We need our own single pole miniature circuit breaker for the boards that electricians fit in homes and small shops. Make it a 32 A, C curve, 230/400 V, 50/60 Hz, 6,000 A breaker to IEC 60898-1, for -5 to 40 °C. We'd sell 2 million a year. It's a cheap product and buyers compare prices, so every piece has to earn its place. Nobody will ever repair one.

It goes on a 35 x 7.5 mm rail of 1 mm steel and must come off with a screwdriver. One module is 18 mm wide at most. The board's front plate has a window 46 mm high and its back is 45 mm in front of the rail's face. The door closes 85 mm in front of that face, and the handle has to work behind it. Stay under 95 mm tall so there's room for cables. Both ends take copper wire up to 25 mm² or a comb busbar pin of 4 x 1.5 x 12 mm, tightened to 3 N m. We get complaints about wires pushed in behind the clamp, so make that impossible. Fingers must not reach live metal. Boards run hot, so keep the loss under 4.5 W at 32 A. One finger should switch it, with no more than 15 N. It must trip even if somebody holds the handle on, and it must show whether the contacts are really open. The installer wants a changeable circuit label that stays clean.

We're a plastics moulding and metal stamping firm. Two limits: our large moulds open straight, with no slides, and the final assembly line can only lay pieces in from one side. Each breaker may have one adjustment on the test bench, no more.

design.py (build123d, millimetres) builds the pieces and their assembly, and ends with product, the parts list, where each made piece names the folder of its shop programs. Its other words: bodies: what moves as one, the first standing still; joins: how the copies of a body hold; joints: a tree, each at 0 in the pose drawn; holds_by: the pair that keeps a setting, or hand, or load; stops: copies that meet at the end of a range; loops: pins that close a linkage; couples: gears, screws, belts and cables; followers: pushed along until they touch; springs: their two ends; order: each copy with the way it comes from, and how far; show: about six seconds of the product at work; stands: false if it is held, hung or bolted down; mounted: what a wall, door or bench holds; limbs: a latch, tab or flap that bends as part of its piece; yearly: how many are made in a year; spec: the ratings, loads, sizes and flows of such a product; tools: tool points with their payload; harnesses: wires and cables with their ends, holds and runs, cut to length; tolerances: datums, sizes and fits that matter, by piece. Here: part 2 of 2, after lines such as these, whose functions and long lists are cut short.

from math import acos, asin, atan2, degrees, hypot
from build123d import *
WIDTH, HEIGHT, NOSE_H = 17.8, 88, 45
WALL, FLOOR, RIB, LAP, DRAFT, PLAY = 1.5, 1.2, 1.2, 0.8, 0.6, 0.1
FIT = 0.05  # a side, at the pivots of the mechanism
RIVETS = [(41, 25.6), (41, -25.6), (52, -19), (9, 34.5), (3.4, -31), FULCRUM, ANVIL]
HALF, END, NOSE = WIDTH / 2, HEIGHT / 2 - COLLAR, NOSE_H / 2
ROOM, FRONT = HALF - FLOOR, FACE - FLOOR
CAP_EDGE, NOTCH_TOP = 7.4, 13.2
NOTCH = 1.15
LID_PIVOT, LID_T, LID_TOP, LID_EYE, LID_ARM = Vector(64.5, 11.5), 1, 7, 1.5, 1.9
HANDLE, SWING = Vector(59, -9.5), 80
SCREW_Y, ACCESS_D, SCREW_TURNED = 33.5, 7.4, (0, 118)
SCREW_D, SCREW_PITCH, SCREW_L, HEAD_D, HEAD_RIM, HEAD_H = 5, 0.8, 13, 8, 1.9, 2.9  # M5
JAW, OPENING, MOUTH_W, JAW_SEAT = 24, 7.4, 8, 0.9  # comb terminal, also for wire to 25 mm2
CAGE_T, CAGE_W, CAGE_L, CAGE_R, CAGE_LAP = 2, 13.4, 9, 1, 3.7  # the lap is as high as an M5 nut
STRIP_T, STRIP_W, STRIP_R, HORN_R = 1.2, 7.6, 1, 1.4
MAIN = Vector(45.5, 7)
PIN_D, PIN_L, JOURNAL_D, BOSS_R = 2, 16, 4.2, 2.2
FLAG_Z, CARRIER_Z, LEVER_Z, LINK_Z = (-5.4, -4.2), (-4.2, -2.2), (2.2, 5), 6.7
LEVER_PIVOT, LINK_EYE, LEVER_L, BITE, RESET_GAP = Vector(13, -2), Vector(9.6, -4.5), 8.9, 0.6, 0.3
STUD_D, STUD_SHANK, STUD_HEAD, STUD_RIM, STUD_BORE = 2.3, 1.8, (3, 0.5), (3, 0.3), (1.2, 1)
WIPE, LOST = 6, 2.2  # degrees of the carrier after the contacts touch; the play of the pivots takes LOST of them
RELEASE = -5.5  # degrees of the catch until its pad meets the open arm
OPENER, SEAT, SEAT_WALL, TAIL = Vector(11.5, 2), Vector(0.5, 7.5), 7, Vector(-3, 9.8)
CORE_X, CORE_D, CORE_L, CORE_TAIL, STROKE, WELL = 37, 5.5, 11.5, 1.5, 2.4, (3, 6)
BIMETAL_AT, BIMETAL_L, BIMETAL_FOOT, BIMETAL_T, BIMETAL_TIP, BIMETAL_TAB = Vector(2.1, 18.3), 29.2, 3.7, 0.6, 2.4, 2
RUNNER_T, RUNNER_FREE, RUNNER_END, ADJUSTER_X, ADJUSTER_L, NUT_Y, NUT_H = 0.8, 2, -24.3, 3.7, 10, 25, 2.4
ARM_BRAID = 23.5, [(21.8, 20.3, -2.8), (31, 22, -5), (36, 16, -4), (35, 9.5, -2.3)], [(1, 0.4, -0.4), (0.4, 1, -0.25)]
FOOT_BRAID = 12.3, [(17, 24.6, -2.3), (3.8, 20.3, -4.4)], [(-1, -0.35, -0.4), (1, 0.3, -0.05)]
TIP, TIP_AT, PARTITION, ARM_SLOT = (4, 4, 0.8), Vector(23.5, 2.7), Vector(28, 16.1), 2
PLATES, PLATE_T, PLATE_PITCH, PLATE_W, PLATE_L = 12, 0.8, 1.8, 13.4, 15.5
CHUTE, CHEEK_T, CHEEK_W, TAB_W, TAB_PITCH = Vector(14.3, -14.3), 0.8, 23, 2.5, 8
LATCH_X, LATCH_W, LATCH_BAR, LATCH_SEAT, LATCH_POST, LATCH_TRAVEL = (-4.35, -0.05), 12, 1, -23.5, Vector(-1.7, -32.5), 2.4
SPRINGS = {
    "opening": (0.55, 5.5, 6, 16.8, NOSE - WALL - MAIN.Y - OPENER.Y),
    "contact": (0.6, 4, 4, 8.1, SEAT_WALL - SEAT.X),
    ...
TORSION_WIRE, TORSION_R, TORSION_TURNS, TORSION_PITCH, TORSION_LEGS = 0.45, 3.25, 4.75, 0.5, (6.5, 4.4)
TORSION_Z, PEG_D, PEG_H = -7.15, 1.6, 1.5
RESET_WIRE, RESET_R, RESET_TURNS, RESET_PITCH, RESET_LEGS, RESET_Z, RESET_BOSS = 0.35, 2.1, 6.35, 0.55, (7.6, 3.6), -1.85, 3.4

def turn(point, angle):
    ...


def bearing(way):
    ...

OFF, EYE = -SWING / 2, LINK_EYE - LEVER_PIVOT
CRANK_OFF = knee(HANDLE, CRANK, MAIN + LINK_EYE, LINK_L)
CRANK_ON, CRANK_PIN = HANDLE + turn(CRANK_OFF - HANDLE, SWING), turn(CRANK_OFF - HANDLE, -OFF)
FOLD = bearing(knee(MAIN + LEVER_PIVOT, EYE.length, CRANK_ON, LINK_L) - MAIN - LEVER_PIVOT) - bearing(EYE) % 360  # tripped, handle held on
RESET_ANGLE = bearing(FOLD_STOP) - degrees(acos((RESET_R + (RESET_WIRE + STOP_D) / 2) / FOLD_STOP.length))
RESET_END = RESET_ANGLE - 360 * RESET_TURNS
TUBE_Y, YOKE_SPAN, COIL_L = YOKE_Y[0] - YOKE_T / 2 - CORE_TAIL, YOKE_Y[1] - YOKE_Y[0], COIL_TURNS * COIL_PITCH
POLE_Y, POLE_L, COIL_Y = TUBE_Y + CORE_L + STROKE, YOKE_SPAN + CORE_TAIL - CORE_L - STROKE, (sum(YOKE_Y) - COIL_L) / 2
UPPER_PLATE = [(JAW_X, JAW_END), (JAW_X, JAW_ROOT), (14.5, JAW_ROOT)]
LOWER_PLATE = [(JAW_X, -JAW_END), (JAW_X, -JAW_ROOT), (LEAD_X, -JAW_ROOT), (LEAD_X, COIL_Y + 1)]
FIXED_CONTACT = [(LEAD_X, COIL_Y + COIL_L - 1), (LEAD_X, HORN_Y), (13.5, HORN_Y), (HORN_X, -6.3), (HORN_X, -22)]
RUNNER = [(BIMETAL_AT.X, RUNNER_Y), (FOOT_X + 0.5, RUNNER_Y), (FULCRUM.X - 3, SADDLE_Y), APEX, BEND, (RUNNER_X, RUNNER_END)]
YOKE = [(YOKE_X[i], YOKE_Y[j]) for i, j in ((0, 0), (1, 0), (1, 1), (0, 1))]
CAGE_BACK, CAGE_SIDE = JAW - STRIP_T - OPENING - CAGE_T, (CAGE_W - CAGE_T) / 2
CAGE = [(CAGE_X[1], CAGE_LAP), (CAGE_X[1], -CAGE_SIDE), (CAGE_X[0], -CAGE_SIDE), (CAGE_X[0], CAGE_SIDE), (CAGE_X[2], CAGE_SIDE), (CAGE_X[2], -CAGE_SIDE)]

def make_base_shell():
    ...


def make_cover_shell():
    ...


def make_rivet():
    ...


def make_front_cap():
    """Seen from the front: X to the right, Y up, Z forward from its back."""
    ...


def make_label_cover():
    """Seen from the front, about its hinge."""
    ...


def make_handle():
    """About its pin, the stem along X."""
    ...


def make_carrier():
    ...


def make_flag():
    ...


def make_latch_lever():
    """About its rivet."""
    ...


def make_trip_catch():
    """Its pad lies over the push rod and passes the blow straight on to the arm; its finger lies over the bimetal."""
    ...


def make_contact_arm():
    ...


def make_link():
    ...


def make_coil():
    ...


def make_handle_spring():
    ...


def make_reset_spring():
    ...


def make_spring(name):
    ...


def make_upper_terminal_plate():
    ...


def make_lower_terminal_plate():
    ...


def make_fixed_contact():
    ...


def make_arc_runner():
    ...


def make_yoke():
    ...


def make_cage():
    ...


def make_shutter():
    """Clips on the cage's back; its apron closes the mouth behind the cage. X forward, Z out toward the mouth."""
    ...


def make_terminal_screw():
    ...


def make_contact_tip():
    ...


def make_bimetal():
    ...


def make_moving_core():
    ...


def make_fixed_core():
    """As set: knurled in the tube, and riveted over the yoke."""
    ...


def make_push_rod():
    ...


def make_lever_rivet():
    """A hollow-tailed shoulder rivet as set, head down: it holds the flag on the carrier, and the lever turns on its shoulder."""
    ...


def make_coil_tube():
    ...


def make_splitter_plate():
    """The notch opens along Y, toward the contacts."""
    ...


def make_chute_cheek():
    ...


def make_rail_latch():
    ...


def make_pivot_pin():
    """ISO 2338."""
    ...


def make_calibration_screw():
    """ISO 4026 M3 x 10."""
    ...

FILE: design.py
def make_calibration_nut():
    """ISO 4032 M3."""
    with BuildPart() as nut:
        with BuildSketch():
            RegularPolygon(2.75, 6, major_radius=False)
            Circle(1.5, mode=Mode.SUBTRACT)
        extrude(amount=NUT_H)
    return nut.part


SIDE = Plane((0, 0, HEIGHT / 2), x_dir=(0, -1, 0), z_dir=(-1, 0, 0)).location
UP, FORWARD = Rot(X=-90), Rot(Y=90)  # a piece's own Z points up, or forward
LEFT, RIGHT, AHEAD, BEHIND, UPWARD, DOWNWARD = (-1, 0, 0), (1, 0, 0), (0, -1, 0), (0, 1, 0), (0, 0, 1), (0, 0, -1)


def put(at, z=0):
    """A place in the side view."""
    return SIDE * Pos(Vector(at) + Vector(0, 0, z))


def spot(at, z=0):
    return tuple(put(at, z).position)


def hinge(name, on, at, z=0, axis=LEFT, **more):
    return {"name": name, "type": "hinge", "on": on, "moves": name, "at": spot(at, z), "axis": axis, **more}


def slide(name, at, axis, travel):
    return {"name": name, "type": "slide", "on": "frame", "moves": name, "at": spot(at), "axis": axis, "range": [0, travel]}


def stops(joint, copy, *ends):
    return [{"joint": joint, "at": at, "between": [copy, other]} for at, other in ends]


def coil_spring(name, first, second, at, way, z=0):
    return {"copy": f"{name.title()} spring-1", "from": [first, spot(at, z)], "to": [second, spot(Vector(at) + Vector(way) * SPRINGS[name][4], z)]}


def lay(*copies, way=LEFT, travel=20):
    """A step of assembly; most pieces drop into the open base shell."""
    return {"put": copies, "from": way, "travel": travel}


def braid(name, first, second, length, points, ways):
    """A welded flexible lead, dressed through the points; ways are those in which it leaves its ends, in the side view."""
    ends = {end: {"on": on, "by": "weld", "at": spot(at), "out": tuple(put(way).position - SIDE.position)}
            for end, on, at, way in zip("ab", (first, second), (points[0], points[-1]), ways)}
    return {"name": name, "after": "@mechanism", "ends": ends, "runs": [["a", length, *map(spot, points[1:-1]), "b"]],
            "cables": [{"kind": "bare copper braid 6 mm2", "d": 3, "from": "a", "to": "b", "amps": 32}]}


def group(name, first, *steps):
    return {"group": name, "steps": [{"put": [first]}, *steps]}


WHITE, NATURAL = "#ecebf0 plastic", "#e9e4d2 plastic"
MADE = {
    "Base shell": ("PA6 V0", WHITE), "Cover shell": ("PA6 V0", WHITE), "Front cap": ("PA6 V0", WHITE), "Label cover": ("PC", "clear"),
    "Handle": ("PA6-GF30 V0", "#1c1c1e plastic"), "Carrier": ("PBT-GF30 V0", "#c0281e plastic"), "Flag": ("PA6 V0", "#0b5a2c plastic"),
    "Latch lever": ("PA6-GF30 V0", NATURAL), "Trip catch": ("PBT-GF30 V0", NATURAL), "Coil tube": ("PBT-GF30 V0", NATURAL),
    "Rail latch": ("acetal (POM)", WHITE), "Shutter": ("PA6 V0", WHITE),
    "Chute cheek": ("vulcanised fibre", "#b8433a plastic"), "Splitter plate": ("steel DC01", "nickel"),
    "Upper terminal plate": ("copper ETP", "tin"), "Lower terminal plate": ("copper ETP", "tin"), "Fixed contact": ("copper ETP", "copper"),
    "Contact arm": ("copper ETP", "silver"), "Contact tip": ("silver contact AgSnO2", "silver"), "Coil": ("copper ETP", "copper"),
    "Bimetal": ("bimetal strip steel", "stainless steel"), "Arc runner": ("steel DC01", "copper"), "Yoke": ("steel DC01", "zinc steel"),
    "Cage": ("spring steel 51CrV4", "zinc steel"), "Terminal screw": ("bolt steel 23MnB4", "blackened steel"), "Link": ("stainless steel 304", "stainless steel"),
    "Rivet": ("brass C260", "brass"), "Push rod": ("brass C260", "brass"),
    **{name: ("cold-heading steel C10C", "zinc steel") for name in ("Moving core", "Fixed core", "Lever rivet")},
    **{f"{name.title()} spring": ("spring steel", "steel") for name in (*SPRINGS, "handle", "reset")},
    "Core spring": ("stainless steel 304", "stainless steel"),
}
M5 = {"d": SCREW_D, "pitch": SCREW_PITCH}
MORE = {
    "Rivet": {"set": True}, "Lever rivet": {"set": True}, "Fixed core": {"set": True},
    "Terminal screw": {"threads": [{"male": True, **M5, "from": [0, 0, -SCREW_PITCH], "to": [0, 0, -SCREW_L]}]},
    "Cage": {"threads": [{"male": False, **M5, "from": [-CAGE_T / 2, -CAGE_LAP, 0], "to": [1.5 * CAGE_T, -CAGE_LAP, 0]}]},
}
ENDS = [("upper", 1, SCREW_Y), ("lower", 2, -SCREW_Y)]
SHELLS, LID_ARMS = ["Base shell-1", "Cover shell-1"], [("left hinge arm", -1), ("right hinge arm", 1)]
PIVOTS = {"Carrier": [(0, 0)], "Handle": [(0, 0), CRANK_PIN], "Latch lever": [(0, 0), EYE]}  # their play comes off the wipe
ALL_PLATES, ALL_RIVETS = [f"Splitter plate-{k + 1}" for k in range(PLATES)], [f"Rivet-{k + 1}" for k in range(len(RIVETS))]
TRIP, HOT, CLAMP, LATCH_Z = 5, 6, 360 * OPENING / SCREW_PITCH, sum(LEVER_Z) / 2
LID_OPEN = 90 + degrees(atan2(NOTCH_TOP - LID_PIVOT.Y, LID_EYE) - asin(LID_EYE / hypot(LID_EYE, NOTCH_TOP - LID_PIVOT.Y)))

if __name__ == "__main__":
    pin, rivet, cage, screw = make_pivot_pin(), make_rivet(), make_cage(), make_terminal_screw()
    plate, cheek, shutter = make_splitter_plate(), make_chute_cheek(), make_shutter()
    assembly = Compound(children=[
        SIDE * make_base_shell(),  # Base shell-1
        SIDE * make_cover_shell(),  # Cover shell-1
        *[put(at) * rivet for at in RIVETS],  # Rivet
        put((FRONT, 0)) * FORWARD * make_front_cap(),  # Front cap-1
        put(LID_PIVOT) * FORWARD * make_label_cover(),  # Label cover-1
        *[put(at, -PIN_L / 2) * pin for at in (HANDLE, MAIN)],  # Pivot pin
        put(HANDLE) * Rot(Z=OFF) * make_handle(),  # Handle-1
        put(HANDLE, TORSION_Z) * Rot(Z=-90) * make_handle_spring(),  # Handle spring-1
        put(CRANK_OFF, LINK_Z) * Rot(Z=bearing(MAIN + LINK_EYE - CRANK_OFF)) * make_link(),  # Link-1
        put(MAIN) * make_carrier(),  # Carrier-1
        put(MAIN) * make_flag(),  # Flag-1
        put(MAIN + LEVER_PIVOT, LEVER_Z[1] + 2 * PLAY + STUD_HEAD[1]) * Rot(X=180) * make_lever_rivet(),  # Lever rivet-1
        put(MAIN + LEVER_PIVOT, LEVER_Z[0]) * make_latch_lever(),  # Latch lever-1
        put(MAIN + LEVER_PIVOT, RESET_Z) * Rot(Z=RESET_ANGLE) * make_reset_spring(),  # Reset spring-1
        put(MAIN) * make_trip_catch(),  # Trip catch-1
        put(MAIN) * make_contact_arm(),  # Contact arm-1
        put(MAIN + OPENER, sum(CARRIER_Z) / 2) * UP * make_spring("opening"),  # Opening spring-1
        put(MAIN + SEAT) * FORWARD * make_spring("contact"),  # Contact spring-1
        put(MAIN + SEAT, LATCH_Z) * FORWARD * make_spring("catch"),  # Catch spring-1
        put(UPPER_PLATE[0]) * make_upper_terminal_plate(),  # Upper terminal plate-1
        put(BIMETAL_AT) * UP * make_bimetal(),  # Bimetal-1
        put(RUNNER[0]) * make_arc_runner(),  # Arc runner-1
        put((ADJUSTER_X, BIMETAL_AT.Y + BIMETAL_T + ADJUSTER_L)) * UP * make_calibration_screw(),  # Calibration screw-1
        put((ADJUSTER_X, NUT_Y)) * UP * Rot(Z=90) * make_calibration_nut(),  # Calibration nut-1
        put(FIXED_CONTACT[0]) * make_fixed_contact(),  # Fixed contact-1
        put(TIP_AT) * UP * make_contact_tip(),  # Contact tip-1
        put((CORE_X, COIL_Y)) * UP * Rot(Z=180) * make_coil(),  # Coil-1
        put(LOWER_PLATE[0]) * make_lower_terminal_plate(),  # Lower terminal plate-1
        put(YOKE[0]) * make_yoke(),  # Yoke-1
        put((CORE_X, TUBE_Y)) * UP * make_coil_tube(),  # Coil tube-1
        put((CORE_X, TUBE_Y)) * UP * make_moving_core(),  # Moving core-1
        put((CORE_X, TUBE_Y + CORE_L - WELL[1])) * UP * make_push_rod(),  # Push rod-1
        put((CORE_X, POLE_Y - SPRINGS["core"][4])) * UP * make_spring("core"),  # Core spring-1
        put((CORE_X, POLE_Y)) * UP * make_fixed_core(),  # Fixed core-1
        *[put(CHUTE + at.position) * FORWARD * plate for at in GridLocations(PLATE_PITCH, 0, PLATES, 1)],  # Splitter plate
        *[put(CHUTE, side * (PLATE_W + CHEEK_T) / 2) * cheek for side in (-1, 1)],  # Chute cheek
        *[put((0, y)) * UP * Pos(CAGE[0]) * cage for _, _, y in ENDS],  # Cage
        *[put((CAGE_BACK, y)) * Rot(X=-90 * y / SCREW_Y) * shutter for _, _, y in ENDS],  # Shutter
        *[put((JAW + SCREW_L, y)) * FORWARD * Rot(Z=angle) * screw for (_, _, y), angle in zip(ENDS, SCREW_TURNED)],  # Terminal screw
        SIDE * make_rail_latch(),  # Rail latch-1
        put(LATCH_POST) * UP * make_spring("latch"),  # Latch spring-1
    ])

product = {
    "name": "Single-pole miniature circuit breaker C32",
    "yearly": 2000000,
    "pieces": {
        **{name: {"folder": name.lower().replace(" ", "_"), "material": material, "finish": finish, **MORE.get(name, {})}
           for name, (material, finish) in MADE.items()},
        "Pivot pin": {"bought": "ISO2338 2x16"}, "Calibration screw": {"bought": "ISO4026 M3x10"}, "Calibration nut": {"bought": "ISO4032 M3"},
    },
    "bodies": {
        "frame": SHELLS, "handle": ["Handle-1"], "link": ["Link-1"], "carrier": ["Carrier-1", "Flag-1", "Lever rivet-1"],
        "lever": ["Latch lever-1"], "catch": ["Trip catch-1"], "arm": ["Contact arm-1"],
        "core": ["Moving core-1", "Push rod-1"],  # the rod lies loose in the core, and the spring keeps it there
        "label cover": ["Label cover-1"], "rail latch": ["Rail latch-1"],
        **{f"{end} cage": [f"Cage-{n}", f"Shutter-{n}"] for end, n, _ in ENDS}, **{f"{end} screw": [f"Terminal screw-{n}"] for end, n, _ in ENDS},
    },
    "joins": [
        *[[rivet, shell, "stake"] for rivet in ALL_RIVETS for shell in SHELLS],
        *[["Front cap-1", shell, "snap"] for shell in SHELLS],
        ["Lever rivet-1", "Carrier-1", "stake"], ["Lever rivet-1", "Flag-1", "stake"],
        ["Fixed core-1", "Yoke-1", "stake"], ["Fixed core-1", "Coil tube-1", "press"],
        *[[f"Shutter-{n}", f"Cage-{n}", "snap"] for _, n, _ in ENDS],
        *[[plate, f"Chute cheek-{n}", "press"] for plate in ALL_PLATES for n in (1, 2)],
        ["Coil-1", "Fixed contact-1", "weld"], ["Coil-1", "Lower terminal plate-1", "weld"], ["Bimetal-1", "Arc runner-1", "weld"],  # resistance spot welds
        ["Contact tip-1", "Fixed contact-1", "solder"],  # resistance brazed
        ["Calibration screw-1", "Calibration nut-1", "glue"],  # set on test after riveting, then locked with lacquer
    ],
    "joints": [
        hinge("handle", "frame", HANDLE, range=[0, SWING], after={"lever": 0}),
        hinge("link", "handle", CRANK_OFF, LATCH_Z),
        hinge("carrier", "frame", MAIN),
        hinge("lever", "carrier", MAIN + LEVER_PIVOT, LATCH_Z, range=[FOLD, 0], after={"handle": SWING, "catch": RELEASE},
              holds_by=["Latch lever-1", "Trip catch-1"]),
        hinge("catch", "carrier", MAIN, LATCH_Z, range=[RELEASE - WIPE, 0], after={"handle": SWING, "arm": -WIPE}),
        hinge("arm", "carrier", MAIN, range=[-WIPE - 3, 0]),
        hinge("label cover", "frame", LID_PIVOT, range=[0, LID_OPEN], holds_by=["Label cover-1", "Front cap-1"]),
        slide("core", (CORE_X, TUBE_Y + CORE_L / 2), UPWARD, STROKE),
        slide("rail latch", LATCH_POST, DOWNWARD, LATCH_TRAVEL),
        *[slide(f"{end} cage", (JAW, y), AHEAD, OPENING) for end, _, y in ENDS],
        *[hinge(f"{end} screw", "frame", (JAW + SCREW_L, y), axis=BEHIND, range=[0, CLAMP]) for end, _, y in ENDS],
    ],
    "loops": [{"between": ["link", "lever"], "at": spot(MAIN + LINK_EYE, LATCH_Z), "axis": LEFT}],
    "couples": [{"follows": f"{end} cage", "drive": f"{end} screw", "ratio": SCREW_PITCH / 360, "between": [f"Cage-{n}", f"Terminal screw-{n}"]}
                for end, n, _ in ENDS],
    "limbs": [{"name": "bimetal", "of": "Bimetal-1", "box": [[BIMETAL_FOOT, -STRIP_W, -1], [BIMETAL_L + 1, STRIP_W, 2]],
               "at": spot(BIMETAL_AT + Vector(BIMETAL_FOOT, BIMETAL_T / 2)), "axis": LEFT, "range": [0, HOT], "holds_by": "load"},
              *[{"name": name, "of": "Label cover-1", "box": [[side * (HALF - 2 * NOTCH), LID_TOP - LID_PIVOT.Y + PLAY, -2], [side * WIDTH, 2, 2]],
                 "at": spot((LID_PIVOT.X, LID_TOP), side * (NOTCH / 2 - HALF)), "axis": (0, side, 0), "range": [0, 5.5]} for name, side in LID_ARMS]],
    "followers": [{"joint": "arm", "between": ["Contact arm-1", "Contact tip-1"], "toward": 1},
                  {"joint": "catch", "between": ["Trip catch-1", "Push rod-1", "bimetal", "Latch lever-1"], "toward": 1},
                  *[{"joint": name, "between": [name, "Front cap-1"], "toward": -1} for name, _ in LID_ARMS]],
    "stops": [
        *stops("handle", "Handle-1", (0, "Base shell-1"), (SWING, "Base shell-1")),
        *stops("lever", "Carrier-1", (0, "Latch lever-1"), (FOLD, "Base shell-1")),
        *stops("catch", "Trip catch-1", (0, "Carrier-1"), (RELEASE - WIPE, "Contact arm-1")),
        *stops("arm", "Contact arm-1", (0, "Carrier-1")),
        *stops("core", "Moving core-1", (0, "Coil tube-1"), (STROKE, "Fixed core-1")),
        *stops("rail latch", "Rail latch-1", (0, "Base shell-1"), (LATCH_TRAVEL, "Base shell-1")),
        *stops("label cover", "Label cover-1", (0, "Base shell-1")), *stops("label cover", LID_ARMS[0][0], (LID_OPEN, "Front cap-1")),
        *[stop for end, n, _ in ENDS for stop in stops(f"{end} cage", f"Shutter-{n}", (0, "Base shell-1"))
          + stops(f"{end} cage", f"Cage-{n}", (OPENING, f"{end.title()} terminal plate-1"))],
    ],
    "springs": [
        coil_spring("opening", "carrier", "frame", MAIN + OPENER, (0, 1), sum(CARRIER_Z) / 2),
        coil_spring("contact", "arm", "carrier", MAIN + SEAT, (1, 0)),
        coil_spring("catch", "catch", "carrier", MAIN + SEAT, (1, 0), LATCH_Z),
        coil_spring("core", "frame", "core", (CORE_X, POLE_Y), (0, -1)),
        coil_spring("latch", "frame", "rail latch", LATCH_POST, (0, 1)),
        {"copy": "Handle spring-1", "from": ["frame", spot(HANDLE - Vector(TORSION_LEGS[0], TORSION_R), TORSION_Z)],
         "to": ["handle", spot(HANDLE - Vector(TORSION_R, TORSION_LEGS[1]), TORSION_Z + TORSION_TURNS * TORSION_PITCH)]},
        {"copy": "Reset spring-1", "from": ["carrier", spot(MAIN + LEVER_PIVOT + turn((RESET_R, RESET_LEGS[0]), RESET_ANGLE), RESET_Z)],
         "to": ["lever", spot(MAIN + LEVER_PIVOT + turn((RESET_R, -RESET_LEGS[1]), RESET_END), RESET_Z + RESET_TURNS * RESET_PITCH)]},
    ],
    "harnesses": [
        braid("Arm braid", "bimetal", "Contact arm-1", *ARM_BRAID),
        braid("Terminal braid", "Upper terminal plate-1", "Bimetal-1", *FOOT_BRAID),  # keeps the wire's pull off the bimetal
    ],
    "order": [
        group("plunger", "Coil tube-1", *[lay(f"{name}-1", way=UPWARD, travel=30) for name in ("Moving core", "Push rod", "Core spring")]),
        *[group(f"{end} clamp", f"Cage-{n}", lay(f"Terminal screw-{n}", way=AHEAD), lay(f"Shutter-{n}", way=BEHIND)) for end, n, _ in ENDS],
        group("magnetic release", "Fixed contact-1", lay("Contact tip-1", way=UPWARD), lay("Coil-1", way=AHEAD),
              lay("Lower terminal plate-1", way=DOWNWARD), lay("Yoke-1", way=AHEAD),
              lay("Fixed core-1", way=DOWNWARD, travel=45),  # riveted on an anvil that reaches through the coil, before the tube goes on
              lay("@plunger", way=DOWNWARD, travel=45), lay("@lower clamp", way=DOWNWARD)),
        group("thermal release", "Arc runner-1", lay("Bimetal-1", way=UPWARD)),
        group("upper terminal", "Upper terminal plate-1", lay("@upper clamp", way=UPWARD)),
        group("adjuster", "Calibration nut-1", lay("Calibration screw-1", way=UPWARD)),
        group("chute", "Chute cheek-1", lay(*ALL_PLATES), lay("Chute cheek-2")),
        group("mechanism", "Carrier-1", lay("Flag-1", way=RIGHT),
              *[lay(f"{name}-1") for name in ("Reset spring", "Latch lever", "Lever rivet", "Contact arm", "Contact spring", "Trip catch", "Catch spring")]),
        group("braided set", "@thermal release", lay("@upper terminal"), lay("@mechanism")),
        {"put": ["Base shell-1"]}, lay("Pivot pin-1", "Pivot pin-2"),
        *map(lay, ("@magnetic release", "@braided set", "@adjuster", "@chute", "Opening spring-1", "Handle spring-1",
                   "Handle-1", "Link-1", "Rail latch-1", "Latch spring-1", "Cover shell-1")),
        lay(*ALL_RIVETS), lay("Label cover-1", way=AHEAD), lay("Front cap-1", way=AHEAD),
    ],
    "show": [
        {"move": {"handle": SWING, "lever": 0}, "seconds": 1.2},  # on
        {"move": {"core": 1.3}, "seconds": 0.5},  # short circuit
        {"move": {"handle": SWING, "lever": FOLD, "core": STROKE}, "seconds": 0.3},  # it opens with the handle still up
        {"move": {"core": 0}, "seconds": 0.2},
        {"move": {"handle": 0, "lever": 0}, "seconds": 0.6},  # the handle drops, and the reset spring takes the lever home
        {"move": {"handle": SWING, "lever": 0}, "seconds": 1.2},
        {"move": {"bimetal": TRIP}, "seconds": 1},  # overload
        {"move": {"handle": SWING, "lever": FOLD}, "seconds": 0.3},
        {"move": {"handle": 0, "lever": 0, "bimetal": 0}, "seconds": 0.7},
    ],
    "tolerances": {name: {"features": [{"at": tuple(Vector(at) + Vector(0, 0, 1)), "size": [-FIT, FIT]} for at in holes]} for name, holes in PIVOTS.items()},
    "stands": False,
    "mounted": SHELLS,
    "spec": {
        "volts": 230, "amps": 32, "hz": 50, "ka": 6, "bil_kv": 6, "watts_lost": 4.5, "ip": 20, "celsius": [-5, 40],  # rated 230/400 V, 50/60 Hz
        "size": [WIDTH, 78, HEIGHT], "grams": 100,
        "mates": [["Base shell-1", "DIN foot"], ["Cage-1", "comb terminal"], ["Cage-2", "comb terminal"]],
        "swap": {"pull": AHEAD, "grip": "Base shell-1", "release": "rail latch", "live": False, "tools": True},
        "loads": [{"joint": "handle", "newtons": 30}, {"joint": "upper screw", "newton_metres": 3}, {"joint": "lower screw", "newton_metres": 3}],
    },
}
